**Background**

We sell pneumatic components from a catalogue to builders of small packaging, feeding and test machines. Many of them must move a load along a straight line where nothing may stick out beyond the travel. They need a rodless pneumatic linear actuator. This one has a 40 mm bore and a 580 mm stroke. We expect to build 5,000 of this size a year, with other strokes cut to order.

**Goals**

- Thrust, as pressure times piston area: 754 N at 6 bar and 1,005 N at 8 bar.
- Speed: 2 m/s with light loads.
- A 15 kg load arriving at 0.7 m/s is braked at either end, and the user can adjust the braking.
- The carriage bears 800 N pressing down on it or, separately, a pitching moment of 50 N m.
- Both air connections are at one end, and can be reached from either side or from the end face.
- Works cost: no more than €150.

**Constraints**

- With the carriage anywhere in its travel, the unit stays within 1,000 mm long, 75 mm wide and 95 mm high.
- Mass: at most 7 kg, so that one person can fit it overhead.
- Filtered air at 1.5 to 8 bar; −10 to +60 °C; indoors, with dust.
- Air connections: G1/4 to ISO 228.
- Our load plates use four M6 screws on the carriage's centreline, one pair 40 mm apart and one pair 130 mm apart.
- Our foot brackets use M5 screws on a rectangle 54 mm wide and 30 mm high in each end face, centred 32 mm above the underside.
- Our position switches sense a magnet and sit in T-slots with a 5.3 mm mouth.
- We machine and assemble cylinders. The volume pays for dies and moulds, but no tool may be tied to one stroke, and assemblers do no hand fitting of bearings.

## Design

## What the loads ask for

A 40 mm bore has 1,257 mm² of area, which gives 754 N at 6 bar. Seal friction takes about a tenth, leaving some 680 N. A load of 800 N sliding at a friction coefficient of 0.2 costs another 160 N, so force isn't the difficulty.

Braking is harder. The load and the moving parts, 15.6 kg at 0.7 m/s, carry 3.8 J. Over a 30 mm cushion, 8 bar behind the piston adds 1,005 N × 0.03 m = 30 J.

## Getting the force out without a rod

| Layout | At the brief's limits | Verdict |
|---|---|---|
| Cylinder with a rod | Extended, at least 2 × 580 = 1,160 mm | Too long |
| Closed tube, magnetic coupling | Must hold over 1,005 N or the load lets go; the magnets cost too much | Loses on cost |
| Slotted tube, web through the slot | Positive drive; the slot must be sealed | Chosen |

An inner band seals the slot against pressure and an outer band keeps dust out. Between the two piston seals there is no pressure, so there the inner band can dip under the web and the outer band can rise over it.

## A piston long enough for two bands

The web is 70 mm long. Beyond each end, the bands return to their seats over 48 mm. The outer band rises 6 mm on arcs of 97.5 mm radius. In 0.3 mm steel that is 193,000 × 0.3 / (2 × 97.5) = 300 MPa. Halving the run would tighten the arcs to 25.5 mm and raise the stress to about 1,130 MPa, too much for a band that bends on every stroke. With heads and seals, the piston is 220 mm from face to face, and the unit is 300 mm longer than its stroke.

The inner band dips 10.5 mm, which brings its lips 0.3 mm below the yoke's roof.

## A barrel that must not open

Pressure tries to spread the slot. The wall opposite it is 14.5 mm thick and has no T-slots. I estimate a spread of 0.3 mm at 8 bar, still to be tested. The inner band therefore lies on sloping seats, and its thin edges can follow them.

The section is about 2,020 mm². Over 818 mm that is 4.5 kg in aluminium and 13 kg in steel, so the mass limit settles the material.

Air for the far chamber could run through an outside pipe, but that would take room and cover switch grooves. Two 8 mm galleries in the extrusion do the same work and are cut to length with the barrel. The far cap's 7.7 mm upright drilling is the narrowest place that carries the whole flow. At 2 m/s the air moves there at 1,257 × 2 / 46.6 = 54 m/s.

## Carrying the load on plastic

A ball rail would carry more, but it would take too much of €150 and need alignment. Instead, two greased acetal strips under the driver run on the barrel's top. They offer about 2 × 3 × 165 = 990 mm², so 800 N gives 0.8 MPa. Their legs line the web in the slot.

Acetal rings on the piston heads take lift. A 50 N m moment acts between a strip's end and the opposite ring, 173 mm apart, and loads each with 290 N.

Driver, web and piston tube are one piece. Its weak section is the 3 mm floor of the outer band's tunnel, from which the web hangs. If all 50 N m passes through the web, its end pulls with 50,000 × 6 / 70² = 61 N/mm. Across the 15 mm floor that gives (61 × 15 / 8) / (3² / 6) = 77 MPa. This is why the yoke is 6061-T6 and the floor has 1.5 mm radii. The walls beside the tunnel narrow to 2 mm at the wipers' keyway; their bending is still to be worked out.

## Stopping softly

A 14 mm tube on each cap enters a seal in the piston head 30 mm before the end. The trapped air leaves through a needle valve, which the user sets from above with a 2.5 mm key. The air acts on 1,103 mm² round the tube, so 34 J over 30 mm needs a mean of about 10 bar. The seal floats by 0.8 mm: supply air lifts it and starts the piston without passing the needle. The piston lands on a 3 mm rubber buffer.

## Pieces and processes

| Piece | Material | Process, and what it asks |
|---|---|---|
| Barrel | Aluminium 6063-T6 | Extruded with a bridge over the slot, which keeps the bore round; sawn, slot opened, anodised |
| Two caps | Aluminium A356 | Gravity die cast for tight, thick bosses; 1° draft; machined and painted |
| Piston yoke | Aluminium 6061-T6 | One extrusion, milled from both ends, anodised |
| Inner band | TPU | Extruded over two steel cords |
| Outer band | Stainless spring steel 301 | Cut from strip |
| Band anchors | Sintered steel | Pressed along the band, tapped |
| Cushion tubes; needles | Aluminium 6061-T6; brass C360 | Turned |
| Buffers | NBR | Die cut from sheet |
| Heads, retainers, ramps, guides, strips | Acetal | Moulded; the heads' fits are turned |
| Bearing rings | Acetal | Turned and split |
| Wipers, piston and cushion seals | TPU | Moulded |

Screws, plugs, O-rings, closing balls, circlips, pins, cords, magnetic strips and the piston magnet are bought.

## Ports, switches and cables

The supply cap has a pair of G1/4 ports on each side and one in its end face. Four plugs close the pairs not in use. The drive has no wiring of its own. A 10 × 20 mm magnet in the piston works switches in the barrel's side and top grooves, and a channel in each side of the far cap lets a side switch and its cable past. The caps close the top grooves, which need switches that drop in.

## Building and servicing it

1. Lay the magnetic strips in the barrel.
2. Build the piston: ramps and slide strips, then one guide with the magnet and the head that closes its end, then the other guide and head. A pin holds each head.
3. Feed the inner band through the piston, and bring both into the barrel.
4. Set the anchors, pull the cords to 50 N and pinch them.
5. Thread the outer band through the driver and snap in the wipers.
6. Fit the finished caps with four M6 screws each, then clamp the outer band with set screws.

With the load plate off, a pin through the outer M6 holes releases the wipers. Bands and seals need the caps off.

## Check against the brief

| Target | Verdict |
|---|---|
| Thrust | Met: 754 N and 1,005 N, before friction |
| 2 m/s | To be tested |
| Braking 15 kg from 0.7 m/s | To be tested; mean cushion pressure about 10 bar, its peak and the slot's spread under it to be worked out first |
| 800 N down | To be tested for strip wear; 0.8 MPa |
| 50 N m pitch | To be tested in fatigue; 77 MPa nominal in the tunnel's floor, the bending of its walls to be worked out first |
| Air at one end | Met: three pairs of ports |
| Size | Met: 880 × 64.4 × 86 mm, within 1,000 × 75 × 95 mm |
| Mass | Met: under 6 kg of the 7 kg allowed, barrel 4.5 kg |
| 1.5 to 8 bar | To be tested: leakage, and starting on 188 N at 1.5 bar |
| −10 to +60 °C, dust | To be tested |
| Ports, load plate, brackets, switch slots | Met in size: G1/4; M6 pairs 40 and 130 mm apart; M5 on 54 × 30 mm; 5.3 mm mouths. Switching to be tested |
| No tool tied to a stroke, no bearing fitting | Tools met: long pieces are cut to length. Fitting not shown: the rings' 0.075 mm play is less than tolerances of ±0.075 (tracks), ±0.035 (strips) and ±0.05 mm (sockets) can take, and heat takes it too; strip thickness or tolerances must change |
| €150 | Not costed; extrusions, moulded pieces and plain bearings serve it, but quotes must settle it |

Three more weak spots stay open. The strips stand only 18 mm apart, so the driver resists little roll and an offset load needs its own guide; we must ask the buyer whether such loads occur. The strips must run in by about 0.1 mm before the rings share their load, so their wear must be worked out for the strips alone. A slotted barrel also leaks more readily than a closed one, above all at 8 bar and during hard braking, when the slot spreads; if it leaks too much, the wall opposite must be thickened.

design.py (build123d, millimetres) builds the pieces and their assembly, and ends with product, the parts list, where each made piece names the folder of its shop programs. Its other words: bodies: what moves as one, the first standing still; joins: how the copies of a body hold; joints: a tree, each at 0 in the pose drawn; holds_by: the pair that keeps a setting, or hand, or load; flexible: thin and springy; stops: copies that meet at the end of a range; order: each copy with the way it comes from, and how far; show: about six seconds of the product at work; set: formed after fitting; bends: pressed aside as the other moves; in_place: wound, tied or threaded where it sits; carries: the load of its use; yearly: how many are made in a year; spec: the ratings, loads, sizes and flows of such a product; drives: what moves each axis; tools: tool points with their payload; tolerances: datums, sizes and fits that matter, by piece. Part 1 of 2:

FILE: design.py
"""Rodless pneumatic linear drive: 40 mm bore, 580 mm stroke, adjustable cushions, both chambers fed from one cap.

X runs along the barrel. Heights (names ending in _Z) are measured from the bore's axis.
"""

import math

from build123d import *


# ---- Main sizes
BORE = 40  # H11, as extruded for cylinders
STROKE = 580
LENGTH = STROKE + 300
AXIS_HEIGHT = 35  # bore axis above the caps' underside, in line with the upper end port
DRIVER_X = -26
WORK_BAR, MOST_BAR = 6, 8

# ---- End caps; x from the face that bears on the barrel
CAP_L, CAP_W, CAP_H = 31, 64, 72
CAP_TOP_Z = CAP_H - AXIS_HEIGHT
CENTRE_Z = CAP_W / 2 - AXIS_HEIGHT  # middle of the barrel's square and of the screw patterns
CAP_TOP_R, CAP_FOOT_R, CAP_EDGE_R = 1.2, 3, 0.6
CAP_DRAFT, POCKET_DRAFT = 1, 3
POCKET_DEPTH, POCKET_R, POCKET_BLEND = 10.5, 1.3, 14
RIB_W = 4
POCKET = [(RIB_W / 2, 34), (14.5, 34), (16, 30), (14, 22.5), (17.5, 13.5), (26, -3), (15.5, -23), (RIB_W / 2, -23)]  # (y, z) of one pocket
BOSS_W = 26  # upright boss that carries the end ports
FAR_POCKET = [(9.5, 34), (15.5, 34), (15.5, 17), (22.5, 2), (22.5, -8), (17, -14), (9.5, -14)]  # beside the far cap's wide rib
SCREW_PITCH, SCREW_D, SCREW_L, SCREW_CLEAR, SCREW_HEAD_D = 51, 6, 40, 6.6, 10
NOTCH_D, NOTCH_OPEN, NOTCH_DEPTH = 12.4, 8, 7
FOOT_WIDE, FOOT_NARROW = 54, 30  # M5 holes for the foot brackets
FOOT_D, FOOT_CORE, FOOT_THREAD, FOOT_DEPTH = 5, 4.2, 8, 10
PAD_L, PAD_H, PAD_R, PAD_Y = 29, 42, 9, 32.2  # milled land round the side ports, on which the fittings seal
CHANNEL_W, CHANNEL_DEPTH, CHANNEL_R = 9, 5.5, 1.5  # lets a switch slide into its slot, and leads its cable past the far cap
SPIGOT_D, SPIGOT_L = 39.9, 6  # h8
CAP_RING_D, CAP_RING_CORD = 36, 2  # O-ring on the spigot
GLAND_D, GLAND_W, GLAND_X = 37, 2.7, -3  # its groove, h9
WINDOW_W, WINDOW_TOP_Z = 17, 31  # takes the band anchor
WINDOW_L, WINDOW_R, WINDOW_LOW_Z = 17.5, 2, 20.5  # the anchor stands on its floor, clear of the spigot's O-ring
GRUB_XS, GRUB_D, GRUB_L = (3.5, 11), 4, 8  # set screws that clamp the outer band on the anchor, fitted with thread lock
LEAD = 0.5  # chamfer on fits and mouths

# ---- Air ways
PORT_D, PORT_PITCH, PORT_CORE = 13.157, 1.337, 11.8  # G1/4 to ISO 228
PORT_THREAD, PORT_DEPTH, PORT_MOUTH = 12.5, 15, 13.4  # thread and mouth to ISO 1179-1, in a milled face
PORT_GAP, SIDE_PORT_X, SIDE_PORT_Z = 22, 11.5, 6.5
CROSS_D = 10  # joins the side ports
GALLERY_D, GALLERY_Y, GALLERY_Z = 8, 18, -21  # two passages to the far chamber
FEED_D, FEED_DEPTH = 7, 14  # from the galleries into the supply cap
SLANT_D = 6.5  # from the galleries to the foot of the far cap's upright drilling
GALLERY_RING_D, RING_CORD, GALLERY_SEAT_DEPTH = 9, 1.5, 1.15
PASSAGE_D, BALL_D, BALL_SINK = 7.7, 8, 1.5  # the far cap's drillings and the balls that close them
BALL_SEAT_D, BALL_SEAT_L = 7.94, 8  # a 5/16 inch reamer
UPRIGHT_X = 24  # the far cap's upright drilling, whose ball lies in the top face
MAIN_WAY_L, BYPASS_X, BYPASS_Z = 23, 9, 8  # far cap: the way along the axis, and from the throttle to it
PLUG_L, PLUG_KEY, PLUG_SINK = 10, 7, 0.3  # DIN 906 plugs, flush in the unused ports; their 1:16 taper is drawn straight

# ---- Cushions
NEEDLE_X, NEEDLE_Y, CLIP_BORE = 7, 15.5, 8
NEEDLE_BORE, NEEDLE_DRILL, FUNNEL_D, FUNNEL_Z, FUNNEL_ANGLE = 7, 6.8, 7.8, 32.3, 30  # the O-ring passes the circlip's groove untouched, and a cone leads it in
NEEDLE_BORE_Z, NEEDLE_THREAD_Z, SEAT_Z, SEAT_D = 23, 12, 0, 3.5
NEEDLE_D, NEEDLE_PITCH, NEEDLE_CORE = 6, 0.5, 5.5
NEEDLE_HEAD_D, NEEDLE_HEAD_L, NEEDLE_THREAD_L, NEEDLE_STEM_D, NEEDLE_TIP_D = 6.9, 7, 9.5, 4.5, 2.5
NEEDLE_L, NEEDLE_CONE_L, NEEDLE_KEY, NEEDLE_KEY_DEPTH, NEEDLE_PILOT = 34, 6, 2.5, 3, 2.6
NEEDLE_RING_D, NEEDLE_GLAND_D, NEEDLE_GLAND_W, NEEDLE_GLAND_AT = 4.5, 4.6, 2, 4.5
NEEDLE_OPEN, NEEDLE_TRAVEL = 1.5, 3.5  # as set, and from the seat to the circlip
CLIP_D, CLIP_W, CLIP_T, CLIP_GROOVE_W = 8.4, 1.1, 0.8, 0.9  # DIN 472 for an 8 mm bore
CLIP_LUG, CLIP_EYE, CLIP_EYE_ANGLE = 2.4, 1, 45
BLEED_D, BLEED_Y, BLEED_Z = 2.5, NEEDLE_Y, -5  # from the cushion room, beside the buffer, to the throttle
TUBE_D, TUBE_BORE, TUBE_PRESS, TUBE_SEAT_L, TUBE_OUT, TUBE_NOSE = 14, 9, 0.05, 10, 38, 2.5
BUFFER_D, BUFFER_BORE, BUFFER_T = 30, 12.5, 3  # 90 Shore A, as wide as the piston head's rim

# ---- Barrel
BARREL_L, BARREL_W, BARREL_R = LENGTH - 2 * CAP_L, 63, 4.5
TOP_Z = CENTRE_Z + BARREL_W / 2
SLOT_W, SEAT_W, INNER_SEAT_Z = 6, 14, 21.6  # the slot, and the inner band's sloping seats under it
LEDGE_Z, LEDGE_DEPTH, LEDGE_H, LEDGE_ANGLE = 23.7, 0.45, 1.5, 30  # groove in each flank, where the band's lips latch
NUT_MOUTH, SWITCH_MOUTH, GROOVE_R = 5, 5.3, 0.3
NUT_PITCH, NUT_LIP, NUT_W, NUT_DEPTH, NUT_SLOPE = 25, 1.8, 11.5, 6.4, 3  # T-slots for size 5 slot nuts
SWITCH_PITCH, SWITCH_LIP, SWITCH_W, SWITCH_DEPTH, SWITCH_SLOPE = 30, 1.6, 6.6, 4.8, 1  # T-slots for size 8 switches
VEE_PITCH, VEE_W, VEE_DEPTH = 49, 4.5, 1.3  # grooves for the middle supports' claws
RECESS_W, RECESS_DEPTH = 14.4, 0.3  # bed of the outer band, which lies flush
MAGSTRIP_W, MAGSTRIP_T, MAGSTRIP_BED = 2.5, 1.5, 2.8
SCREW_CORE, SCREW_THREAD = 5, 19
RELIEF_D, RELIEF_Y, RELIEF_Z = 6, 19.5, 17  # voids that even out the wall

# ---- Bands
INNER_W, INNER_VALLEY_Z, INNER_DIP = 13.7, 21.8, 10.5  # 55 Shore D; narrower than its seats, which leaves edges 0.05 thick
LIP_T, LIP_BARB, LIP_TOP_Z = 0.8, 0.3, 24.8
CORD_D, CORD_Y, CORD_Z, CORD_TOP_Z = 0.8, 2.2, 21, 29  # two steel cords in the inner band, tensioned to 50 N together
INNER_SHORT, OUTER_END = 0.5, 13  # the inner band ends inside the barrel, the outer band inside the cap
INNER_L, OUTER_L = BARREL_L - 2 * INNER_SHORT, BARREL_L + 2 * OUTER_END
OUTER_W, OUTER_T, OUTER_LIFT = 14, 0.3, 6
OUTER_Z = TOP_Z - RECESS_DEPTH
RAMP_IN, RAMP_OUT = 35, 83  # the bands leave their seats between these, from the driver's middle
ANCHOR_L, ANCHOR_W, ANCHOR_R, ANCHOR_NOSE_L, ANCHOR_WAY_W = 13.5, 13, 2, 4, 6
ANCHOR_LEAD_L, ANCHOR_LEAD_H, ANCHOR_LAND = 4, 1.7, 0.2  # its lead-in for the cap
PINCH_Z, PINCH_D, PINCH_L, PINCH_CORE, PINCH_THREAD, PINCH_DEPTH = 24.8, 3, 6, 2.5, 6.5, 8  # the screw that pinches the cords
PINCH_HEAD_D, PINCH_HEAD_H, WASHER_D, WASHER_T = 5.7, 1.65, 7, 0.5

# ---- Driver and piston yoke, one extrusion
DRIVER_L, DRIVER_W, DRIVER_LOW_Z, DRIVER_TOP_Z, DRIVER_R = 167, 21, 30, 51, 0.8
CROSS_Z, CENTRE_HOLE_D, SIDE_HOLE_D, SIDE_HOLE_PITCH = 43, 10, 6.5, 70
LOAD_XS, LOAD_D, LOAD_CORE = (-65, -20, 20, 65), 6, 5
LOAD_THREAD, LOAD_DEPTH = 11, 12.5  # the inner two are blind, and the wipers stop the outer two from below
TUNNEL_W, TUNNEL_LOW_Z, TUNNEL_TOP_Z, TUNNEL_R = 15, 33, 37, 4  # the outer band's way
FLOOR_R, PASSAGE_R = 1.5, 2  # where its floor hangs on the driver's walls: along the floor, and at its two ends
RAIL_W, RAIL_H, RAIL_R = 17, 1.8, 0.4  # keyway for the wipers
WEB_T, WEB_R = 3.3, 1
YOKE_D, HOLLOW_H, HOLLOW_D, HOLLOW_R = 38, 29.2, 20.4, 2
SOCKET_D, SOCKET_L = 21.2, 27  # seats of the piston heads
PIN_D, PIN_L, PIN_X, PIN_PRESS, PIN_CLEAR = 4, 35, 63, 0.03, 4.5  # loose in the head, so that its skirt takes the thrust
CATCH_X, CATCH_D, CATCH_DEPTH, CATCH_PLAY, BARB_H = 20, 3.5, 1.5, 0.25, 0.8
STRIP_L, STRIP_W = 165, 3  # greased slide strips; they share the load with the bearing rings once run in by 0.1
KEY_W, KEY_H, LUG_L, LUG_Y, LUG_H = 1, 1, 2.5, 4, 2  # their tongue and drag lugs
LINER_T, LINER_LOW_Z = 1.2, 22.5  # their leg between web and slot
WIPER_T = 2  # 55 Shore D
SCRAPER_Z, SCRAPER_ROOT, SCRAPER_EDGE, SCRAPER_ANGLE, SCRAPER_PRESS = 31.5, 1.3, 0.8, 38, 0.25  # its lip
SHOE_L, SHOE_T, SHOE_RISE, SHOE_GAP = 8, 2, 1, 0.3
PLAY = 0.15  # a side, between mouldings and the yoke

# ---- Piston; x from the driver's middle
PISTON_END = (BARREL_L - STROKE) / 2 - SPIGOT_L - BUFFER_T
MOULD_DRAFT, WALL, ROOT_R, TURN_STOCK = 0.6, 2.5, 0.8, 0.25
NOSE_D, NOSE_MOUTH, VENT_W, VENT_DEPTH = 38, 17, 4, 0.7
DISH_DEPTH = 1  # keeps the buffer off the retainer where the head is hollow behind it
FINGERS, FINGER_W, FINGER_T, FINGER_L, FINGER_BARB, FINGER_PLAY = 4, 5.5, 1.1, 7.4, 0.6, 0.05  # the retainer's snap fingers
SNAP_D, SNAP_W, SNAP_AT = 25.4, 2, 0.3  # their groove in the head, from the floor of its recess
SEAL_BORE, SEAL_L, SEAL_ROOM, SEAL_HEEL, SEAL_LIP, SEAL_GRIP = 30, 7, 7.3, 2.8, 1, 0.4
CUSHION_D, CUSHION_L, CUSHION_HEEL, CUSHION_RIM, CUSHION_GRIP = 21.2, 5.5, 1.8, 1.2, 0.3  # 90 Shore A
CAGE_D, CUSHION_FLOAT, STOP_H, STOP_W = 24, 0.8, 1.5, 2  # the recess in which it floats, and the ribs on which it stops
FLANGE_D, FLANGE_T, SKIRT_D, RIB_T, RIBS = 39, 3, 36, 1.6, 6
TAIL_D, TAIL_END, WELL_D, WELL_END = 21.15, 58, 16, 70
RING_D, RING_L, RING_GAP = 39.85, 13.3, 3  # the play in the bore is what the head grows by up to 60 C
TRACK_T, SPINE_T = 2.8, 2
MAGNET_D, MAGNET_L, MAGNET_Z = 10, 20, -2  # NdFeB, lengthwise under the driver's middle: 5.7 mT in the side slots, 4.4 in the top ones
RAMP_T, BLADE_T, RAMP_END, RAMP_TAIL, HOOK_L, HEEL_T = 1.2, 3.4, 59, 16, 20, 1.5
RAMP_W = TUNNEL_W - 2 * FLOOR_R  # its back lies on the flat of the tunnel's floor

# ---- Places worked out from the sizes
DRILL_POINT = math.tan(math.radians(31))  # height of a 118 degree point, in radii
SCREW_PLACES = [(y * SCREW_PITCH / 2, CENTRE_Z + z * SCREW_PITCH / 2) for z in (1, -1) for y in (-1, 1)]
FOOT_PLACES = [(y * FOOT_WIDE / 2, CENTRE_Z + z * FOOT_NARROW / 2) for z in (1, -1) for y in (-1, 1)]
FOOT_PLACES += [(y * FOOT_NARROW / 2, CENTRE_Z - FOOT_WIDE / 2) for y in (-1, 1)]
GALLERY_PLACES = [(-GALLERY_Y, GALLERY_Z), (GALLERY_Y, GALLERY_Z)]
END_PORT_ZS = (0, -PORT_GAP)
SIDE_PORT_ZS = (SIDE_PORT_Z, SIDE_PORT_Z - PORT_GAP)
MAGSTRIP_Y = (RECESS_W - MAGSTRIP_BED) / 2
STRIP_Y = (DRIVER_W - STRIP_W) / 2
SEAT_LOW_Z = math.sqrt(BORE**2 - SEAT_W**2) / 2
NEEDLE_SHUT_Z = SEAT_Z + NEEDLE_L - NEEDLE_CONE_L * (SEAT_D - NEEDLE_TIP_D) / (NEEDLE_STEM_D - NEEDLE_TIP_D)
CLIP_Z = NEEDLE_SHUT_Z + NEEDLE_TRAVEL
HEAD_FRONT = PISTON_END - WALL
FLANGE_X = HEAD_FRONT - SEAL_ROOM
SKIRT_L = FLANGE_X - FLANGE_T - DRIVER_L / 2
CAGE_L = CUSHION_L + CUSHION_FLOAT + STOP_H
RECESS_X = HEAD_FRONT - CAGE_L
FINGER_CATCH = SNAP_AT + SNAP_W - CAGE_L - FINGER_PLAY
SLANTS = [((GALLERY_SEAT_DEPTH, y, z), (UPRIGHT_X, 0, z)) for y, z in GALLERY_PLACES]
MIDDLE = (Align.CENTER, Align.CENTER, Align.MIN)


def lean(length, degrees=MOULD_DRAFT):
    """How far a drafted face leans in over that length."""
    return length * math.tan(math.radians(degrees))


def drilled(d, depth, thread=None, thread_depth=0, mouth=None, point=True):
    """The room of a drilled hole from z = 0 downward, with its thread and a 90 degree countersink."""
    top = thread or d
    steps = [(0, 0), (mouth / 2, 0), (top / 2, (top - mouth) / 2)] if mouth else [(0, 0), (top / 2, 0)]
    if thread:
        steps += [(top / 2, -thread_depth), (d / 2, -thread_depth)]
    with BuildPart() as hole:
        with BuildSketch(Plane.XZ):
            Polygon(*steps, (d / 2, -depth), (0, -depth - point * DRILL_POINT * d / 2), align=None)
        revolve(axis=Axis.Z)
    return hole.part


def turned(*profile):
    """A body of revolution about Z through (radius, z) points."""
    with BuildPart() as body:
        with BuildSketch(Plane.XZ):
            Polygon(*profile, align=None)
        revolve(axis=Axis.Z)
    return body.part


def facing(point, way):
    """A place whose z axis points that way."""
    return Plane(origin=point, z_dir=way).location


def ramp_arcs(rise):
    """Radius and angle of the two equal arcs on which a band leaves its seat."""
    run = RAMP_OUT - RAMP_IN
    return (run**2 + rise**2) / (4 * abs(rise)), 2 * math.degrees(math.atan2(abs(rise), run))


def band_line(z, seat_z, rise, start, end):
    """The layer at height z of a band that is seated at seat_z and moved by rise at the web; (x, z) from start to end."""
    radius, angle = ramp_arcs(rise)
    way = math.copysign(1, rise)
    off = way * (z - seat_z)
    with BuildLine() as line:
        if start < RAMP_IN:
            Line((start, z + rise), (RAMP_IN, z + rise))
        bend = JernArc((RAMP_IN, z + rise), (1, 0), radius + off, -way * angle)
        if end > (RAMP_IN + RAMP_OUT) / 2:
            bend = JernArc(bend @ 1, bend % 1, radius - off, way * angle)
        if end > RAMP_OUT:
            Line(bend @ 1, (end, z))
    return line.wire()


def band_path(z, seat_z, rise, length):
    """The whole path of a band's layer at height z, as (x, z) from the driver's middle to both caps."""
    right = band_line(z, seat_z, rise, RAMP_IN, length / 2 - DRIVER_X)
    left = band_line(z, seat_z, rise, RAMP_IN, length / 2 + DRIVER_X).mirror(Plane.YZ)
    middle = Edge.make_line((-RAMP_IN, z + rise), (RAMP_IN, z + rise))
    return Wire([*left.edges(), middle, *right.edges()])


def between(upper, lower):
    """The face between two lines that run the same way."""
    ends = [sorted((line @ 0, line @ 1), key=lambda point: point.X) for line in (upper, lower)]
    return Face(Wire([*upper.edges(), *lower.edges(), *(Edge.make_line(a, b) for a, b in zip(*ends))]))


# ---- Barrel


def t_slot(mouth, lip, width, depth, slope):
    """A T-slot that goes down from y = 0, with sloping corners at its floor."""
    half = [(mouth / 2, 1), (mouth / 2, -lip), (width / 2, -lip), (width / 2, slope - depth), (width / 2 - slope, -depth)]
    with BuildSketch() as slot:
        Polygon(*half, *[(-x, y) for x, y in reversed(half)], align=None)
        fillet(slot.vertices(), GROOVE_R)
    return slot.sketch


def barrel_section():
    """The underside is left solid: it is the back that keeps the slot from spreading under pressure."""
    nut_slot = t_slot(NUT_MOUTH, NUT_LIP, NUT_W, NUT_DEPTH, NUT_SLOPE)
    switch_slot = t_slot(SWITCH_MOUTH, SWITCH_LIP, SWITCH_W, SWITCH_DEPTH, SWITCH_SLOPE)
    sides = {turn: Pos(0, CENTRE_Z) * Rot(Z=turn) * Pos(0, BARREL_W / 2) for turn in (0, 90, 180, 270)}
    wall, groove = SLOT_W / 2, SLOT_W / 2 + LEDGE_DEPTH
    seat = [(wall, 0), (SEAT_W / 2, SEAT_LOW_Z), (wall, INNER_SEAT_Z), (wall, LEDGE_Z), (groove, LEDGE_Z + lean(LEDGE_DEPTH, 90 - LEDGE_ANGLE)),
            (groove, LEDGE_Z + LEDGE_H - lean(LEDGE_DEPTH, LEDGE_ANGLE)), (wall, LEDGE_Z + LEDGE_H), (wall, TOP_Z)]
    with BuildSketch() as section:
        with Locations((0, CENTRE_Z)):
            RectangleRounded(BARREL_W, BARREL_W, BARREL_R)
        Circle(BORE / 2, mode=Mode.SUBTRACT)
        Polygon(*seat, *[(-y, z) for y, z in reversed(seat)], align=None, mode=Mode.SUBTRACT)
        with Locations((0, TOP_Z)):
            Rectangle(RECESS_W, 2 * RECESS_DEPTH, mode=Mode.SUBTRACT)
        with Locations((-MAGSTRIP_Y, OUTER_Z), (MAGSTRIP_Y, OUTER_Z)):
            Rectangle(MAGSTRIP_BED, 2 * MAGSTRIP_T, mode=Mode.SUBTRACT)
        with Locations(sides[90], sides[270]), GridLocations(NUT_PITCH, 0, 2, 1):
            add(nut_slot, mode=Mode.SUBTRACT)
        with Locations(sides[90], sides[270]):
            add(switch_slot, mode=Mode.SUBTRACT)
        with Locations(sides[0]), GridLocations(SWITCH_PITCH, 0, 2, 1):
            add(switch_slot, mode=Mode.SUBTRACT)
        with Locations(*sides.values()), GridLocations(VEE_PITCH, 0, 2, 1):
            Polygon((-VEE_W / 2, 0), (-VEE_W / 6, -VEE_DEPTH), (VEE_W / 6, -VEE_DEPTH), (VEE_W / 2, 0), align=None, mode=Mode.SUBTRACT)
        with Locations(*SCREW_PLACES):
            Circle(SCREW_CORE / 2, mode=Mode.SUBTRACT)
        with Locations(*GALLERY_PLACES):
            Circle(GALLERY_D / 2, mode=Mode.SUBTRACT)
        with Locations((-RELIEF_Y, RELIEF_Z), (RELIEF_Y, RELIEF_Z)):
            Circle(RELIEF_D / 2, mode=Mode.SUBTRACT)
    return section.sketch


def make_barrel():
    section = Plane.YZ * barrel_section()
    thread = drilled(SCREW_D, SCREW_THREAD, mouth=SCREW_D + LEAD, point=False)
    lead_in = drilled(BORE - 1, 2, mouth=BORE + 4 * LEAD, point=False)
    with BuildPart() as barrel:
        extrude(section, BARREL_L / 2, both=True)
        for end in (-1, 1):
            with Locations(*[facing((end * BARREL_L / 2, y, z), (end, 0, 0)) for y, z in SCREW_PLACES]):
                add(thread, mode=Mode.SUBTRACT)
            with Locations(facing((end * BARREL_L / 2, 0, 0), (end, 0, 0))):
                add(lead_in, mode=Mode.SUBTRACT)
    return barrel.part


# ---- End caps


def supply_pockets():
    """Two pockets in the end face, beside the boss and the rib above it."""
    with BuildSketch() as pockets:
        Polygon(*POCKET, align=None)
        fillet([v for v in pockets.vertices() if -PORT_GAP < v.Y < TOP_Z], POCKET_BLEND)
        with Locations((0, -PORT_GAP)):
            SlotCenterToCenter(2 * PORT_GAP, BOSS_W, rotation=90, mode=Mode.SUBTRACT)
        fillet([v for v in pockets.vertices() if v.Y > TOP_Z or v.Y < -PORT_GAP or v.X < RIB_W], POCKET_R)
        mirror(about=Plane.YZ)
    return pockets.sketch


def far_pockets():
    with BuildSketch() as pockets:
        Polygon(*FAR_POCKET, align=None)
        fillet(pockets.vertices(), WINDOW_R)
        mirror(about=Plane.YZ)
    return pockets.sketch


def cap_block(pockets):
    """What both caps share as cast: the drafted block, the pockets in its end face, and notches for the screw heads."""
    outer = Plane.YZ.offset(CAP_L)
    with BuildPart() as block:
        with BuildSketch(Plane.YZ) as outline:
            with Locations((0, CAP_TOP_Z - CAP_H / 2)):
                Rectangle(CAP_W, CAP_H)
            fillet(outline.vertices().group_by(Axis.Y)[0], CAP_FOOT_R)
            fillet(outline.vertices().group_by(Axis.Y)[-1], CAP_TOP_R)
        extrude(amount=CAP_L, taper=CAP_DRAFT)
        fillet(block.faces().sort_by(Axis.X)[-1].edges(), CAP_EDGE_R)
        with BuildSketch(outer):
            add(pockets)
        extrude(amount=-POCKET_DEPTH, taper=POCKET_DRAFT, mode=Mode.SUBTRACT)
        with BuildSketch(outer):
            for y, z in SCREW_PLACES:
                drop = 0 if z > 0 else NOTCH_D  # the lower notches open downward too
                with Locations((y, z)):
                    Circle(NOTCH_D / 2)
                with Locations((y + math.copysign(NOTCH_D - NOTCH_OPEN, y) / 2, z - drop / 2)):
                    Rectangle(NOTCH_D, NOTCH_OPEN + drop)
        extrude(amount=-NOTCH_DEPTH, taper=POCKET_DRAFT, mode=Mode.SUBTRACT)
    return block.part


def port_pad():
    """Outline of the land round the side ports, in (x, z)."""
    with BuildSketch() as pad:
        with Locations((PAD_L / 2, sum(SIDE_PORT_ZS) / 2)):
            Rectangle(PAD_L, PAD_H)
        fillet(pad.vertices().group_by(Axis.X)[-1], PAD_R)
    return pad.sketch


def supply_cap_body(stock=0):
    """stock: what the casting carries on the lands of the side ports."""
    block, pad = cap_block(supply_pockets()), port_pad()
    with BuildPart() as body:
        add(block)
        for side in (-1, 1):
            extrude(Plane.XZ.offset(side * (PAD_Y + stock)) * pad, 2 + stock, dir=(0, side, 0))
    return body.part


def far_cap_body():
    block = cap_block(far_pockets())
    with BuildPart() as body:
        add(block)
        with BuildSketch(Plane.YZ):
            with Locations((-CAP_W / 2, CENTRE_Z), (CAP_W / 2, CENTRE_Z)):
                RectangleRounded(2 * CHANNEL_DEPTH, CHANNEL_W, CHANNEL_R)
        extrude(amount=CAP_L, taper=-CAP_DRAFT, mode=Mode.SUBTRACT)
    return body.part


def window_outline():
    with BuildSketch() as window:
        with Locations((0, WINDOW_LOW_Z)):
            RectangleRounded(WINDOW_W, WINDOW_TOP_Z - WINDOW_LOW_Z, WINDOW_R, align=(Align.CENTER, Align.MIN))
    return window.sketch


def machined_cap(body):
    """A cap's body with the spigot, seats and holes that both caps have."""
    top = CAP_TOP_Z
    window = Plane.YZ * window_outline()
    spigot = turned((0, 0), (SPIGOT_D / 2, 0), (SPIGOT_D / 2, -GLAND_X - GLAND_W / 2), (GLAND_D / 2, -GLAND_X - GLAND_W / 2),
                    (GLAND_D / 2, -GLAND_X + GLAND_W / 2), (SPIGOT_D / 2, -GLAND_X + GLAND_W / 2),
                    (SPIGOT_D / 2, SPIGOT_L - LEAD), (SPIGOT_D / 2 - LEAD, SPIGOT_L), (0, SPIGOT_L))
    seal_bore = turned((0, FUNNEL_Z), (FUNNEL_D / 2, FUNNEL_Z), (NEEDLE_BORE / 2, FUNNEL_Z - lean((FUNNEL_D - NEEDLE_BORE) / 2, 90 - FUNNEL_ANGLE)),
                       (NEEDLE_BORE / 2, NEEDLE_BORE_Z + LEAD), (NEEDLE_DRILL / 2, NEEDLE_BORE_Z + LEAD), (NEEDLE_DRILL / 2, NEEDLE_BORE_Z), (0, NEEDLE_BORE_Z))
    inward, outward, up = (-1, 0, 0), (1, 0, 0), (0, 0, 1)
    holes = [
        (drilled(TUBE_D, TUBE_SEAT_L, mouth=TUBE_D + 2 * LEAD, point=False), inward, [(-SPIGOT_L, 0, 0)]),
        (drilled(BLEED_D, SPIGOT_L + NEEDLE_X), inward, [(-SPIGOT_L, BLEED_Y, BLEED_Z)]),
        (drilled(GALLERY_RING_D + 2 * RING_CORD, GALLERY_SEAT_DEPTH, point=False), inward, [(0, y, z) for y, z in GALLERY_PLACES]),
        (drilled(SCREW_CLEAR, CAP_L), inward, [(0, y, z) for y, z in SCREW_PLACES]),
        (drilled(FOOT_CORE, FOOT_DEPTH, FOOT_D, FOOT_THREAD), outward, [(CAP_L, y, z) for y, z in FOOT_PLACES]),
        (drilled(GRUB_D, top - WINDOW_TOP_Z + 1, point=False), up, [(x, 0, top) for x in GRUB_XS]),
        (drilled(CLIP_BORE, top - FUNNEL_Z, mouth=CLIP_BORE + 2 * LEAD, point=False), up, [(NEEDLE_X, NEEDLE_Y, top)]),
        (seal_bore, up, [(NEEDLE_X, NEEDLE_Y, 0)]),
        (drilled(CLIP_D, CLIP_GROOVE_W, point=False), up, [(NEEDLE_X, NEEDLE_Y, CLIP_Z + CLIP_GROOVE_W)]),
        (drilled(NEEDLE_CORE, top - SEAT_Z, NEEDLE_D, top - NEEDLE_THREAD_Z, point=False), up, [(NEEDLE_X, NEEDLE_Y, top)]),
        (drilled(SEAT_D, top - BLEED_Z + BLEED_D / 2), up, [(NEEDLE_X, NEEDLE_Y, top)]),
    ]
    with BuildPart() as cap:
        add(body)
        with Locations(facing((0, 0, 0), inward)):
            add(spigot)
        extrude(window, WINDOW_L, dir=outward, mode=Mode.SUBTRACT)
        for hole, way, places in holes:
            with Locations(*[facing(place, way) for place in places]):
                add(hole, mode=Mode.SUBTRACT)
    return cap.part


def make_supply_cap():
    """Upper ports feed the near chamber through the cushion tube, lower ports the far one through the galleries."""
    common = machined_cap(supply_cap_body())
    side_port = drilled(PORT_CORE, PORT_DEPTH, PORT_D, PORT_THREAD, PORT_MOUTH)
    end_ports = [drilled(PORT_CORE, depth, PORT_D, PORT_THREAD, PORT_MOUTH) for depth in (CAP_L, CAP_L - SIDE_PORT_X)]
    feed = drilled(FEED_D, FEED_DEPTH)
    with BuildPart() as cap:
        add(common)
        with Locations(*[facing((SIDE_PORT_X, side * PAD_Y, z), (0, side, 0)) for side in (-1, 1) for z in SIDE_PORT_ZS]):
            add(side_port, mode=Mode.SUBTRACT)
        with BuildSketch(Plane.XZ):
            with Locations(*[(SIDE_PORT_X, z) for z in SIDE_PORT_ZS]):
                Circle(CROSS_D / 2)
        extrude(amount=PAD_Y, both=True, mode=Mode.SUBTRACT)
        for z, end_port in zip(END_PORT_ZS, end_ports):
            with Locations(facing((CAP_L, 0, z), (1, 0, 0))):
                add(end_port, mode=Mode.SUBTRACT)
        with Locations(*[facing((0, y, z), (-1, 0, 0)) for y, z in GALLERY_PLACES]):
            add(feed, mode=Mode.SUBTRACT)
    return cap.part


# The far cap's drillings, each closed by a ball: mouth, way out, depth. To the throttle, and down past the axis
FAR_DRILLINGS = [
    ((BYPASS_X, -CAP_W / 2, BYPASS_Z), (0, -1, 0), CAP_W / 2 + NEEDLE_Y),
    ((UPRIGHT_X, 0, CAP_TOP_Z), (0, 0, 1), CAP_TOP_Z - GALLERY_Z + PASSAGE_D / 2),
]


def make_far_cap():
    """Air from both galleries meets in the upright drilling, and goes from there along the axis into the cushion tube."""
    common = machined_cap(far_cap_body())
    holes = [(facing(mouth, way), drilled(PASSAGE_D, depth, BALL_SEAT_D, BALL_SEAT_L)) for mouth, way, depth in FAR_DRILLINGS]
    holes.append((facing((0, 0, 0), (-1, 0, 0)), drilled(PORT_CORE, MAIN_WAY_L)))
    for start, end in SLANTS:
        way = Vector(start) - Vector(end)
        holes.append((facing(start, way) * Pos(0, 0, SLANT_D), drilled(SLANT_D, way.length + SLANT_D)))
    with BuildPart() as cap:
        add(common)
        for place, hole in holes:
            with Locations(place):
                add(hole, mode=Mode.SUBTRACT)
    return cap.part


def make_cushion_tube():
    """z = 0 at the spigot's face: press seat below, then the buffer's groove and the spear."""
    r, seat, tip = TUBE_D / 2, (TUBE_D + TUBE_PRESS) / 2, BUFFER_T + TUBE_OUT
    with BuildPart() as tube:
        with BuildSketch(Plane.XZ):
            Polygon((TUBE_BORE / 2, -TUBE_SEAT_L), (seat - LEAD, -TUBE_SEAT_L), (seat, 2 * LEAD - TUBE_SEAT_L), (seat, 0),
                    (BUFFER_BORE / 2, 0), (BUFFER_BORE / 2, BUFFER_T), (r, BUFFER_T), (r, tip - TUBE_NOSE), (r - 1, tip),
                    (TUBE_BORE / 2, tip), align=None)
        revolve(axis=Axis.Z)
    return tube.part


def make_buffer():
    with BuildPart() as buffer:
        Cylinder(BUFFER_D / 2, BUFFER_T, align=MIDDLE)
        Hole(BUFFER_BORE / 2)
    return buffer.part


def make_cushion_needle():
    """z = 0 at the socket's end: head with its O-ring groove, fine thread, stem and throttle cone."""
    head, gland, stem = NEEDLE_HEAD_D / 2, NEEDLE_GLAND_D / 2, NEEDLE_STEM_D / 2
    upper, lower = NEEDLE_GLAND_W / 2 - NEEDLE_GLAND_AT, -NEEDLE_GLAND_W / 2 - NEEDLE_GLAND_AT
    start = -NEEDLE_HEAD_L - 3 * NEEDLE_PITCH
    end = start - NEEDLE_THREAD_L
    pilot, socket = drilled(NEEDLE_PILOT, NEEDLE_KEY_DEPTH + LEAD), hex_socket(NEEDLE_KEY, NEEDLE_KEY_DEPTH, 0)
    with BuildPart() as needle:
        with BuildSketch(Plane.XZ):
            Polygon((0, 0), (head, 0), (head, upper), (gland, upper), (gland, lower), (head, lower),
                    (head, LEAD / 2 - NEEDLE_HEAD_L), (head - LEAD / 2, -NEEDLE_HEAD_L), (NEEDLE_D / 2 - NEEDLE_PITCH, -NEEDLE_HEAD_L),
                    (NEEDLE_D / 2 - NEEDLE_PITCH, start), (NEEDLE_D / 2, start), (NEEDLE_D / 2, end + LEAD), (NEEDLE_D / 2 - LEAD, end),
                    (stem, end), (stem, NEEDLE_CONE_L - NEEDLE_L), (NEEDLE_TIP_D / 2, -NEEDLE_L), (0, -NEEDLE_L), align=None)
        revolve(axis=Axis.Z)
        add(pilot, mode=Mode.SUBTRACT)
        add(socket, mode=Mode.SUBTRACT)
    return needle.part


# ---- Bands


def inner_band_section():
    """Its underside continues the bore; its feather edges lie on the sloping seats and follow them as the slot spreads; two lips latch in the slot."""
    wall, barb_z = SLOT_W / 2, LEDGE_Z + lean(LIP_BARB, 90 - LEDGE_ANGLE)
    half = [(wall, 0), (SEAT_W / 2, SEAT_LOW_Z), (wall, INNER_SEAT_Z), (wall, LEDGE_Z), (wall + LIP_BARB, barb_z),
            (wall - LIP_BARB / 2, LIP_TOP_Z), (wall - LIP_T, LIP_TOP_Z), (wall - LIP_T, INNER_VALLEY_Z)]
    with BuildSketch() as section:
        Polygon(*half, *[(-y, z) for y, z in reversed(half)], align=None)
        Circle(BORE / 2, mode=Mode.SUBTRACT)
        Rectangle(INNER_W, 2 * TOP_Z, mode=Mode.INTERSECT)
        with Locations((-CORD_Y, CORD_Z), (CORD_Y, CORD_Z)):
            Circle(CORD_D / 2, mode=Mode.SUBTRACT)
    return section.sketch


def band_lead_in():
    """The chamfer under each end of the inner band, which lets the cap's O-ring in."""
    return drilled(BORE - 1, 1, mouth=BORE + 2 * LEAD, point=False)


def make_inner_band():
    """Drawn as it lies, dipping under the web; x from the driver's middle."""
    section = Plane.YZ.offset(-INNER_L / 2 - DRIVER_X) * inner_band_section()
    path = Plane.XZ * band_path(INNER_VALLEY_Z, INNER_VALLEY_Z, -INNER_DIP, INNER_L)
    lead_in = band_lead_in()
    with BuildPart() as band:
        sweep(section, path)
        with Locations(*[facing((end * INNER_L / 2 - DRIVER_X, 0, 0), (end, 0, 0)) for end in (-1, 1)]):
            add(lead_in, mode=Mode.SUBTRACT)
    return band.part


def make_band_cord():
    """Lies in the inner band. Its stripped ends pass under the anchors and turn up behind them."""
    length = BARREL_L + 2 * (ANCHOR_L - ANCHOR_R)
    inside = band_path(CORD_Z, INNER_VALLEY_Z, -INNER_DIP, length)
    with BuildPart() as cord:
        with BuildLine() as line:
            add(inside)
            for end in (-1, 1):
                turn = JernArc((end * length / 2 - DRIVER_X, CORD_Z), (end, 0), ANCHOR_R + CORD_D / 2, end * 90)
                tail = Line(turn @ 1, ((turn @ 1).X, CORD_TOP_Z))
        with BuildSketch(Plane.XY.offset(CORD_TOP_Z)):
            with Locations(((tail @ 1).X, 0)):
                Circle(CORD_D / 2)
        sweep(path=Plane.XZ * line.wire())
    return cord.part


def make_outer_band():
    """Drawn as it lies, lifted over the web; x from the driver's middle."""
    path = Plane.XZ * band_path(OUTER_Z, OUTER_Z, OUTER_LIFT, OUTER_L)
    with BuildPart() as band:
        with BuildSketch(Plane.YZ.offset(-OUTER_L / 2 - DRIVER_X)):
            with Locations((0, OUTER_Z + OUTER_T / 2)):
                Rectangle(OUTER_W, OUTER_T)
        sweep(path=path)
    return band.part


def band_anchor_pressing():
    """x = 0 on the barrel's end, against which the cords pull it. Its nose lies in the slot, and the outer band on its back."""
    lead = ANCHOR_L - ANCHOR_LEAD_L
    with BuildPart() as anchor:
        with BuildSketch(Plane.XZ) as side:
            Polygon((0, WINDOW_LOW_Z), (lead, WINDOW_LOW_Z), (lead, WINDOW_LOW_Z + ANCHOR_LAND), (ANCHOR_L, WINDOW_LOW_Z + ANCHOR_LEAD_H),
                    (ANCHOR_L, OUTER_Z), (0, OUTER_Z), align=None)
            fillet(side.vertices().group_by(Axis.X)[-1].sort_by(Axis.Y)[0], ANCHOR_R)
        extrude(amount=ANCHOR_W / 2, both=True)
        with BuildSketch(Plane.YZ):
            with Locations((0, CORD_Z + CORD_D / 2)):
                RectangleRounded(ANCHOR_WAY_W, 2 * CORD_D, GROOVE_R, align=(Align.CENTER, Align.MAX))
        extrude(amount=ANCHOR_L, mode=Mode.SUBTRACT)
        with BuildSketch(Plane.YZ) as nose:
            with Locations((0, OUTER_Z)):
                Rectangle(SLOT_W - 2 * PLAY, OUTER_Z - LIP_TOP_Z - PLAY, align=(Align.CENTER, Align.MAX))
            chamfer(nose.vertices().group_by(Axis.Y)[0], LEAD)
        extrude(amount=-ANCHOR_NOSE_L)
    return anchor.part


def make_band_anchor():
    pressing = band_anchor_pressing()
    hole = drilled(PINCH_CORE, PINCH_DEPTH, PINCH_D, PINCH_THREAD, PINCH_D + LEAD)
    with BuildPart() as anchor:
        add(pressing)
        with Locations(facing((ANCHOR_L, 0, PINCH_Z), (1, 0, 0))):
            add(hole, mode=Mode.SUBTRACT)
    return anchor.part


# ---- Driver


def yoke_section():
    with BuildSketch() as section:
        Circle(YOKE_D / 2)
        Rectangle(WEB_T, DRIVER_TOP_Z, align=(Align.CENTER, Align.MIN))
        with Locations((0, DRIVER_LOW_Z)):
            Rectangle(DRIVER_W, DRIVER_TOP_Z - DRIVER_LOW_Z, align=(Align.CENTER, Align.MIN))
        fillet([v for v in section.vertices() if abs(abs(v.X) - WEB_T / 2) < 0.01 and v.Y < DRIVER_TOP_Z], WEB_R)
        fillet(section.vertices().group_by(Axis.Y)[-1], DRIVER_R)
        Circle(HOLLOW_D / 2, mode=Mode.SUBTRACT)
        RectangleRounded(TUNNEL_W, HOLLOW_H, HOLLOW_R, mode=Mode.SUBTRACT)
        with Locations((0, TUNNEL_TOP_Z)):
            Rectangle(TUNNEL_W, TUNNEL_TOP_Z - TUNNEL_LOW_Z, align=(Align.CENTER, Align.MAX), mode=Mode.SUBTRACT)
            Rectangle(RAIL_W, RAIL_H, align=(Align.CENTER, Align.MAX), mode=Mode.SUBTRACT)
        for width, z, radius in ((TUNNEL_W, TUNNEL_LOW_Z, FLOOR_R), (RAIL_W, TUNNEL_TOP_Z - RAIL_H, RAIL_R)):
            fillet([section.vertices().sort_by_distance((side * width / 2, z))[0] for side in (-1, 1)], radius)
        with Locations((-STRIP_Y, DRIVER_LOW_Z), (STRIP_Y, DRIVER_LOW_Z)):
            Rectangle(KEY_W + 2 * PLAY, 2 * (KEY_H + PLAY), mode=Mode.SUBTRACT)
    return section.sketch


def band_passage():
    """The room that is milled from the yoke's end up to the web, with a rounded foot."""
    with BuildPart() as passage:
        with BuildSketch(Plane.YZ.offset(RAMP_IN)):
            RectangleRounded(TUNNEL_W, TUNNEL_TOP_Z, TUNNEL_R, align=(Align.CENTER, Align.MIN))
        extrude(amount=DRIVER_L / 2)
        fillet(passage.faces().sort_by(Axis.X)[0].edges(), PASSAGE_R)
    return passage.part


def make_piston_yoke():
    """Driver, web and piston tube. The web is cut back at both ends, where the bands pass from the slot into the two hollows."""
    section, passage = Plane.YZ * yoke_section(), band_passage()
    socket = drilled(SOCKET_D, SOCKET_L, mouth=SOCKET_D + 2 * LEAD, point=False)
    blind, through = (drilled(LOAD_CORE, depth, LOAD_D, LOAD_THREAD, LOAD_D + LEAD, point=False) for depth in (LOAD_DEPTH, DRIVER_TOP_Z - TUNNEL_TOP_Z + 1))
    catch = drilled(CATCH_D, (YOKE_D + HOLLOW_H) / 2 + CATCH_DEPTH)
    with BuildPart() as yoke:
        extrude(section, DRIVER_L / 2, both=True)
        with PolarLocations(0, 2):
            add(passage, mode=Mode.SUBTRACT)
        for end in (-1, 1):
            with Locations(facing((end * DRIVER_L / 2, 0, 0), (end, 0, 0))):
                add(socket, mode=Mode.SUBTRACT)
        with BuildSketch(Plane.XZ):
            with Locations((0, CROSS_Z)):
                Circle(CENTRE_HOLE_D / 2)
                with GridLocations(SIDE_HOLE_PITCH, 0, 2, 1):
                    Circle(SIDE_HOLE_D / 2)
            with GridLocations(2 * PIN_X, 0, 2, 1):
                Circle((PIN_D - PIN_PRESS) / 2)
        extrude(amount=YOKE_D, both=True, mode=Mode.SUBTRACT)
        for x, load_hole in zip(LOAD_XS, (through, blind, blind, through)):
            with Locations((x, 0, DRIVER_TOP_Z)):
                add(load_hole, mode=Mode.SUBTRACT)
        with Locations(*[facing((end * CATCH_X, 0, -YOKE_D / 2), (0, 0, -1)) for end in (-1, 1)]):
            add(catch, mode=Mode.SUBTRACT)  # from below into the hollow's roof, for the ramps' barbs
    return yoke.part


def make_slide_strip():
    """Runs on the barrel's top and lines one flank of the web. Two lugs reach up behind the ramps' heels, hold these to the web and take its drag."""
    web, inner = WEB_T / 2, STRIP_Y - STRIP_W / 2
    liner, lug = RAMP_IN - LEAD, RAMP_IN + HEEL_T + PLAY
    from_y = (Align.CENTER, Align.MIN)
    with BuildPart() as strip:
        with BuildSketch(Plane.XY.offset(TOP_Z)):
            for half, y in ((STRIP_L / 2, inner), (lug + LUG_L, LUG_Y), (liner, web)):
                with Locations((0, y)):
                    Rectangle(2 * half, DRIVER_W / 2 - y, align=from_y)
        extrude(amount=DRIVER_LOW_Z - TOP_Z)
        chamfer(strip.edges().filter_by(Axis.X).group_by(Axis.Y)[0].sort_by(Axis.Z)[-1], WEB_R)
        with BuildSketch(Plane.XY.offset(TOP_Z)):
            with Locations((0, web + LINER_T / 2)):
                SlotOverall(2 * (liner - LEAD), LINER_T)
        extrude(amount=LINER_LOW_Z - TOP_Z, taper=MOULD_DRAFT)
        with BuildSketch(Plane.XY.offset(DRIVER_LOW_Z)):
            with Locations((0, STRIP_Y)):
                Rectangle(STRIP_L, KEY_W)
        extrude(amount=KEY_H)
        with BuildSketch(Plane.XY.offset(DRIVER_LOW_Z)):
            with Locations((-lug - LUG_L / 2, LUG_Y), (lug + LUG_L / 2, LUG_Y)):
                Rectangle(LUG_L, TUNNEL_W / 2 - CATCH_PLAY - LUG_Y, align=from_y)
        extrude(amount=LUG_H)
    return strip.part


def barb(d):
    """A round catch on z = 0, sloped toward -x, the way that it goes in."""
    with BuildPart() as catch:
        with Locations((0, 0, -LEAD)):
            Cylinder(d / 2, BARB_H + LEAD, align=MIDDLE)
        with BuildSketch(Plane.XZ):
            Polygon((-d / 2, 0), (0, BARB_H), (-d / 2, BARB_H), align=None)
        extrude(amount=d, both=True, mode=Mode.SUBTRACT)
    return catch.part


def make_wiper():
    """End plate of the driver, x = 0 at the driver's end. Its rail snaps into the outer load hole; its shoe bends the outer band down;
    its lip, drawn as free, presses the band home and scrapes it and the slide strips' tracks."""
    thick, hole_x = RAIL_H - PLAY, LOAD_XS[-1] - DRIVER_L / 2
    sole, edge_z = TOP_Z + SHOE_GAP, TOP_Z - SCRAPER_PRESS
    edge_x, tail_x, low = lean(SCRAPER_Z - edge_z, SCRAPER_ANGLE), hole_x - LOAD_CORE / 2 - 1, TUNNEL_TOP_Z - thick
    catch = barb(LOAD_CORE - 2 * PLAY)
    with BuildPart() as wiper:
        with BuildSketch(Plane.XZ):
            Polygon((0, SCRAPER_Z), (edge_x, edge_z), (edge_x + SCRAPER_EDGE, edge_z), (SCRAPER_ROOT, SCRAPER_Z), (WIPER_T, SCRAPER_Z + WIPER_T - SCRAPER_ROOT),
                    (WIPER_T, DRIVER_TOP_Z), (0, DRIVER_TOP_Z), align=None)
        extrude(amount=DRIVER_W / 2, both=True, taper=MOULD_DRAFT)
        with BuildSketch(Plane.XZ):
            Polygon((tail_x, low + LEAD), (tail_x + 1, low), (1, low), (1, TUNNEL_TOP_Z), (tail_x + 1, TUNNEL_TOP_Z), (tail_x, TUNNEL_TOP_Z - PLAY), align=None)
        extrude(amount=RAIL_W / 2 - PLAY, both=True, taper=MOULD_DRAFT)
        with BuildSketch(Plane.XZ):
            Polygon((-SHOE_L, sole + SHOE_RISE), (-2, sole), (-1, sole), (-1, sole + SHOE_T), (-SHOE_L, sole + SHOE_T + SHOE_RISE / 2), align=None)
        extrude(amount=OUTER_W / 2, both=True, taper=MOULD_DRAFT)
        with BuildSketch(Plane.XZ):
            Polygon((1 - SHOE_L, sole + SHOE_T), (-2, sole + SHOE_T / 2), (-2, SCRAPER_Z + 1), (1, SCRAPER_Z + 1), (1, low + 1), (1 - SHOE_L, low + 1), align=None)
        extrude(amount=thick / 2, both=True)
        with Locations((hole_x, 0, TUNNEL_TOP_Z)):
            add(catch)
    return wiper.part


def make_band_ramp():
    """Sits on the web's end and parts the bands: its back lifts the outer one, its blade dips the inner one.
    Its hook snaps into the hollow's roof, and the slide strips' lugs hold its heel, so that it can rock neither way."""
    top = band_line(OUTER_Z, OUTER_Z, OUTER_LIFT, RAMP_TAIL, RAMP_END)
    under = band_line(OUTER_Z - RAMP_T, OUTER_Z, OUTER_LIFT, RAMP_TAIL, RAMP_END)
    blade_top = band_line(OUTER_Z - RAMP_T / 2, OUTER_Z, OUTER_LIFT, RAMP_IN, RAMP_END)
    blade_edge = band_line(INNER_VALLEY_Z, INNER_VALLEY_Z, -INNER_DIP, RAMP_IN, RAMP_END)
    back, blade = Plane.XZ * between(top, under), Plane.XZ * between(blade_top, blade_edge)
    edge_z, hook_z = INNER_VALLEY_Z - INNER_DIP, HOLLOW_H / 2 - PLAY
    catch = barb(CATCH_D - 2 * PLAY)
    with BuildPart() as ramp:
        extrude(back, RAMP_W / 2, both=True, taper=MOULD_DRAFT)
        extrude(blade, BLADE_T / 2, both=True)
        with BuildSketch(Plane.XZ):
            Polygon((RAMP_IN - HOOK_L, edge_z + 1), (RAMP_IN, edge_z), (RAMP_IN, hook_z), (RAMP_IN - HOOK_L + 2, hook_z),
                    (RAMP_IN - HOOK_L, hook_z - 1), align=None)
        extrude(amount=BLADE_T / 2, both=True)
        with Locations((CATCH_X, 0, hook_z)):
            add(catch)
        with BuildSketch(Plane.XZ):
            with Locations((RAMP_IN, DRIVER_LOW_Z + CATCH_PLAY)):
                Rectangle(HEEL_T, TUNNEL_LOW_Z - DRIVER_LOW_Z, align=Align.MIN)
        extrude(amount=RAMP_W / 2 - PLAY, both=True, taper=MOULD_DRAFT)
    return ramp.part


# ---- Piston


def magnet_seat():
    r, depth = MAGNET_D / 2 + PLAY, MAGNET_L / 2 + PLAY
    return turned((0, 0), (r + LEAD, 0), (r, LEAD), (r - lean(depth - LEAD), depth), (0, depth))


def make_band_guide():
    """Half of the inner band's track through the yoke, with half of the switching magnet's seat."""
    crown, width, floor = BORE / 2 - PLAY, TUNNEL_W - 2 * PLAY, PLAY - HOLLOW_H / 2
    path = Plane.XZ * band_line(crown, INNER_VALLEY_Z, -INNER_DIP, 0, RAMP_OUT)
    spine = between(band_line(crown - TRACK_T / 2, INNER_VALLEY_Z, -INNER_DIP, 0, RAMP_OUT), Edge.make_line((0, floor + 1), (RAMP_OUT, floor + 1)))
    end, foot = TAIL_END - LEAD, width - 2 * HOLLOW_R
    seat_r, seat_l = MAGNET_D / 2 + PLAY, MAGNET_L / 2 + PLAY
    boss = turned((0, 0), (seat_r + SPINE_T, 0), (seat_r + SPINE_T, seat_l + SPINE_T - LEAD / 2), (0, seat_l + SPINE_T))
    seat = magnet_seat()
    with BuildPart() as guide:
        with BuildSketch(Plane.YZ):
            low = crown - INNER_DIP - TRACK_T
            Polygon((0, low), (width / 2, low + PLAY), (width / 2, crown), (-width / 2, crown), (-width / 2, low + PLAY), align=None)
            with Locations((0, -INNER_DIP)):
                Circle(crown, mode=Mode.INTERSECT)
        sweep(path=path)
        with BuildSketch(Plane.XZ):
            add(spine)
            with Locations((end, TAIL_D / 2 + PLAY)):
                Rectangle(RAMP_OUT, BORE, align=(Align.MIN, Align.MAX), mode=Mode.SUBTRACT)
        extrude(amount=SPINE_T / 2, both=True)
        with BuildSketch(Plane.XZ):
            with Locations((0, floor)):
                Rectangle(end, SPINE_T, align=Align.MIN)
        extrude(amount=foot / 2, both=True, taper=MOULD_DRAFT)
        with Locations(facing((0, 0, MAGNET_Z), (1, 0, 0))):
            add(boss)
            add(seat, mode=Mode.SUBTRACT)
    return guide.part

def piston_head_moulding():
    """z = 0 at the yoke's end. Ahead lie the skirt under the bearing ring, the flange and the seal seat; behind, the tail round the cushion well.
    Tail and skirt carry stock for turning."""
    front, flange, floor, bottom, end = (x - DRIVER_L / 2 for x in (HEAD_FRONT, FLANGE_X, RECESS_X, WELL_END, TAIL_END))
    recess, well, tail, skirt = CAGE_D / 2, WELL_D / 2, TAIL_D / 2, SKIRT_D / 2
    roots = [(well - lean(floor - bottom), bottom), (skirt - WALL - lean(SKIRT_L), SKIRT_L), (tail + TURN_STOCK + lean(SKIRT_L - end), SKIRT_L),
             (tail - WALL - lean(bottom - WALL - end), bottom - WALL)]
    with BuildPart() as head:
        with BuildSketch(Plane.XZ) as profile:
            Polygon((0, bottom), roots[0], (well, floor), (recess, floor), (recess + lean(front - floor - LEAD), front - LEAD), (recess + LEAD, front),
                    (SEAL_BORE / 2 - LEAD, front), (SEAL_BORE / 2 - lean(SEAL_ROOM - LEAD), front - LEAD), (SEAL_BORE / 2, flange),
                    (FLANGE_D / 2, flange), (FLANGE_D / 2 - lean(FLANGE_T), SKIRT_L),
                    (skirt + TURN_STOCK + lean(SKIRT_L), SKIRT_L), (skirt + TURN_STOCK, -TURN_STOCK), (skirt - WALL, -TURN_STOCK), roots[1], roots[2],
                    (tail + TURN_STOCK, end), (tail - WALL, end), roots[3], (0, bottom - WALL), align=None)
            fillet([profile.vertices().sort_by_distance(root)[0] for root in roots], ROOT_R)
        revolve(axis=Axis.Z)
        with BuildSketch(Plane.XY.offset(SKIRT_L)):
            with PolarLocations((TAIL_D + SKIRT_D - 2 * WALL) / 4, RIBS, start_angle=30):
                Rectangle((SKIRT_D - TAIL_D) / 2 - 1, RIB_T)
        extrude(amount=1 - SKIRT_L, taper=MOULD_DRAFT)
    return head.part


# The head's turned faces as (radius, z): the tail that fits the yoke, the thrust face and the seat of the bearing ring
HEAD_TURNING = [(TAIL_D / 2 - LEAD, TAIL_END - DRIVER_L / 2), (TAIL_D / 2, TAIL_END - DRIVER_L / 2 + LEAD), (TAIL_D / 2, 0),
                (SKIRT_D / 2 - LEAD, 0), (SKIRT_D / 2, LEAD), (SKIRT_D / 2, SKIRT_L), (BORE / 2, SKIRT_L)]


def make_piston_head():
    moulding = piston_head_moulding()
    stock = turned(*HEAD_TURNING, (BORE / 2, HEAD_TURNING[0][1]))
    with BuildPart() as head:
        add(moulding)
        add(stock, mode=Mode.SUBTRACT)
        with Locations((0, 0, RECESS_X - DRIVER_L / 2 + SNAP_AT)):
            Cylinder(SNAP_D / 2, SNAP_W, align=MIDDLE, mode=Mode.SUBTRACT)
        with BuildSketch(Plane.XZ):
            with Locations((0, PIN_X - DRIVER_L / 2)):
                Circle(PIN_CLEAR / 2)
        extrude(amount=TAIL_D, both=True, mode=Mode.SUBTRACT)
    return head.part


def at_fingers(*profile):
    """A ring through (radius, z) points, cut down to the width of the retainer's fingers."""
    ring = turned(*profile)
    with BuildPart() as sectors:
        with BuildSketch(Plane.XY.offset(WALL)):
            with PolarLocations(CAGE_D / 2, FINGERS, start_angle=180 / FINGERS):
                Rectangle(FINGER_W + 2, FINGER_W)
        extrude(amount=-WALL - FINGER_L, taper=POCKET_DRAFT)
        add(ring, mode=Mode.INTERSECT)
    return sectors.part


def finger_windows():
    """The room over each barb, through the retainer's disc."""
    back, depth = CAGE_D / 2 - FINGER_PLAY, WALL - FINGER_CATCH
    return at_fingers((back, FINGER_CATCH), (back + 2 * FINGER_BARB, FINGER_CATCH), (back + 2 * FINGER_BARB + lean(depth, POCKET_DRAFT), WALL), (back - lean(depth), WALL))


def make_seal_retainer():
    """The piston's face, z = 0 on the head's front. Its fingers snap into the head and cage the cushion seal, which stops on its ribs
    and leaves the air a way between them. It is dished, so that the buffer bears over the head's rim; its vents let air past the buffer at the start."""
    back = CAGE_D / 2 - FINGER_PLAY
    fingers = at_fingers((back - FINGER_T - lean(FINGER_L), 0), (back - FINGER_T, -FINGER_L), (back - FINGER_PLAY, -FINGER_L),
                         (back + FINGER_BARB, FINGER_CATCH - LEAD / 2), (back + FINGER_BARB, FINGER_CATCH), (back, FINGER_CATCH), (back + lean(FINGER_CATCH), 0))
    windows = finger_windows()
    with BuildPart() as retainer:
        with BuildSketch(Plane.XZ):
            Polygon((NOSE_MOUTH / 2, WALL - DISH_DEPTH), (CAGE_D / 2, WALL - DISH_DEPTH), (CAGE_D / 2 + DISH_DEPTH, WALL), (NOSE_D / 2 - LEAD, WALL),
                    (NOSE_D / 2, WALL - LEAD), (NOSE_D / 2, 0), (NOSE_MOUTH / 2 + lean(WALL - DISH_DEPTH), 0), align=None)
        revolve(axis=Axis.Z)
        add(windows, mode=Mode.SUBTRACT)
        add(fingers)
        with BuildSketch():
            with PolarLocations((CAGE_D + NOSE_MOUTH) / 4, FINGERS):
                Rectangle((CAGE_D - NOSE_MOUTH) / 2 - 2 * PLAY, STOP_W)
        extrude(amount=-STOP_H, taper=POCKET_DRAFT)
        with BuildSketch(Plane.XY.offset(WALL)):
            Rectangle(BORE, VENT_W)
            Rectangle(VENT_W, BORE)
        extrude(amount=-VENT_DEPTH, taper=10, mode=Mode.SUBTRACT)
    return retainer.part


def make_piston_seal():
    """U-cup, z = 0 at its heel; both lips are drawn as free, a little into the bore and the seat."""
    inner, outer = SEAL_BORE / 2 - SEAL_GRIP, BORE / 2 + SEAL_GRIP
    middle = (inner + outer) / 2
    with BuildPart() as seal:
        with BuildSketch(Plane.XZ):
            Polygon((SEAL_BORE / 2 + PLAY, 0), (BORE / 2 - SEAL_GRIP, 0), (outer, SEAL_L - 1), (outer - LEAD, SEAL_L), (outer - SEAL_LIP - PLAY, SEAL_L),
                    (middle + LEAD, SEAL_HEEL), (middle - LEAD, SEAL_HEEL),
                    (inner + SEAL_LIP + PLAY, SEAL_L), (inner + LEAD, SEAL_L), (inner, SEAL_L - 1), align=None)
        revolve(axis=Axis.Z)
    return seal.part


def make_cushion_seal():
    """Floating one-way seal, z = 0 at its heel. Cushion air shuts its lip on the tube and its heel on the floor of the recess;
    supply air from the well pushes it off the floor and flows round its rim."""
    lip, rim = TUBE_D / 2 - CUSHION_GRIP, CUSHION_D / 2
    with BuildPart() as seal:
        with BuildSketch(Plane.XZ):
            Polygon((WELL_D / 2, 0), (rim - PLAY, 0), (rim, CUSHION_L - 1), (rim - PLAY, CUSHION_L), (rim - CUSHION_RIM, CUSHION_L),
                    (rim - CUSHION_RIM - PLAY, CUSHION_HEEL), (WELL_D / 2 + LEAD, CUSHION_HEEL),
                    (lip + SEAL_LIP, CUSHION_L), (lip + LEAD, CUSHION_L), (lip, CUSHION_L - 1), align=None)
        revolve(axis=Axis.Z)
    return seal.part


def make_bearing_ring():
    """Runs greased in the bore. Split, so that it lies close on the head's skirt and has room to grow."""
    with BuildPart() as ring:
        Cylinder(RING_D / 2, RING_L, align=MIDDLE)
        chamfer(ring.edges().filter_by(GeomType.CIRCLE), LEAD)
        Hole(SKIRT_D / 2)
        Box(RING_GAP, RING_D, RING_L, align=(Align.CENTER, Align.MIN, Align.MIN), mode=Mode.SUBTRACT)
    return ring.part


# ---- Bought parts


def hex_socket(across_flats, depth, top):
    with BuildPart() as socket:
        with BuildSketch(Plane.XY.offset(top)):
            RegularPolygon(across_flats / 2, 6, major_radius=False)
        extrude(amount=-depth)
    return socket.part


def make_cap_screw():
    socket = hex_socket(5, 3.3, SCREW_D)
    with BuildPart() as screw:
        Cylinder(SCREW_HEAD_D / 2, SCREW_D, align=MIDDLE)
        with Locations((0, 0, -SCREW_L)):
            Cylinder(SCREW_D / 2, SCREW_L, align=MIDDLE)
        circles = screw.edges().filter_by(GeomType.CIRCLE).sort_by(Axis.Z)
        chamfer([circles[0], circles[-1]], LEAD)
        add(socket, mode=Mode.SUBTRACT)
    return screw.part


def make_band_screw():
    socket = hex_socket(2, 2.3, 0)
    with BuildPart() as screw:
        with Locations((0, 0, -GRUB_L)):
            Cylinder(GRUB_D / 2, GRUB_L, align=MIDDLE)
        chamfer(screw.edges().sort_by(Axis.Z)[0], LEAD)
        add(socket, mode=Mode.SUBTRACT)
    return screw.part


def make_cord_screw():
    """z = 0 under its captive washer."""
    socket = hex_socket(2, 1, WASHER_T + PINCH_HEAD_H)
    with BuildPart() as screw:
        Cylinder(WASHER_D / 2, WASHER_T, align=MIDDLE)
        with Locations((0, 0, WASHER_T)):
            Cylinder(PINCH_HEAD_D / 2, PINCH_HEAD_H, align=MIDDLE)
        fillet(screw.edges().sort_by(Axis.Z)[-1], PINCH_HEAD_H - LEAD / 2)
        with Locations((0, 0, WASHER_T - PINCH_L)):
            Cylinder(PINCH_D / 2, PINCH_L, align=MIDDLE)
        chamfer(screw.edges().sort_by(Axis.Z)[0], LEAD / 2)
        add(socket, mode=Mode.SUBTRACT)
    return screw.part


def make_port_plug():
    socket = hex_socket(PLUG_KEY, 5, 0)
    with BuildPart() as plug:
        with Locations((0, 0, -PLUG_L)):
            Cylinder(PORT_D / 2, PLUG_L, align=MIDDLE)
        chamfer(plug.edges().filter_by(GeomType.CIRCLE), LEAD)
        add(socket, mode=Mode.SUBTRACT)
    return plug.part


def o_ring(bore, cord):
    with BuildPart() as ring:
        Torus((bore + cord) / 2, cord / 2)
    return ring.part


def make_cap_ring():
    return o_ring(CAP_RING_D, CAP_RING_CORD)


def make_gallery_ring():
    return o_ring(GALLERY_RING_D, RING_CORD)


def make_needle_ring():
    return o_ring(NEEDLE_RING_D, RING_CORD)


def make_passage_ball():
    with BuildPart() as ball:
        Sphere(BALL_D / 2)
    return ball.part
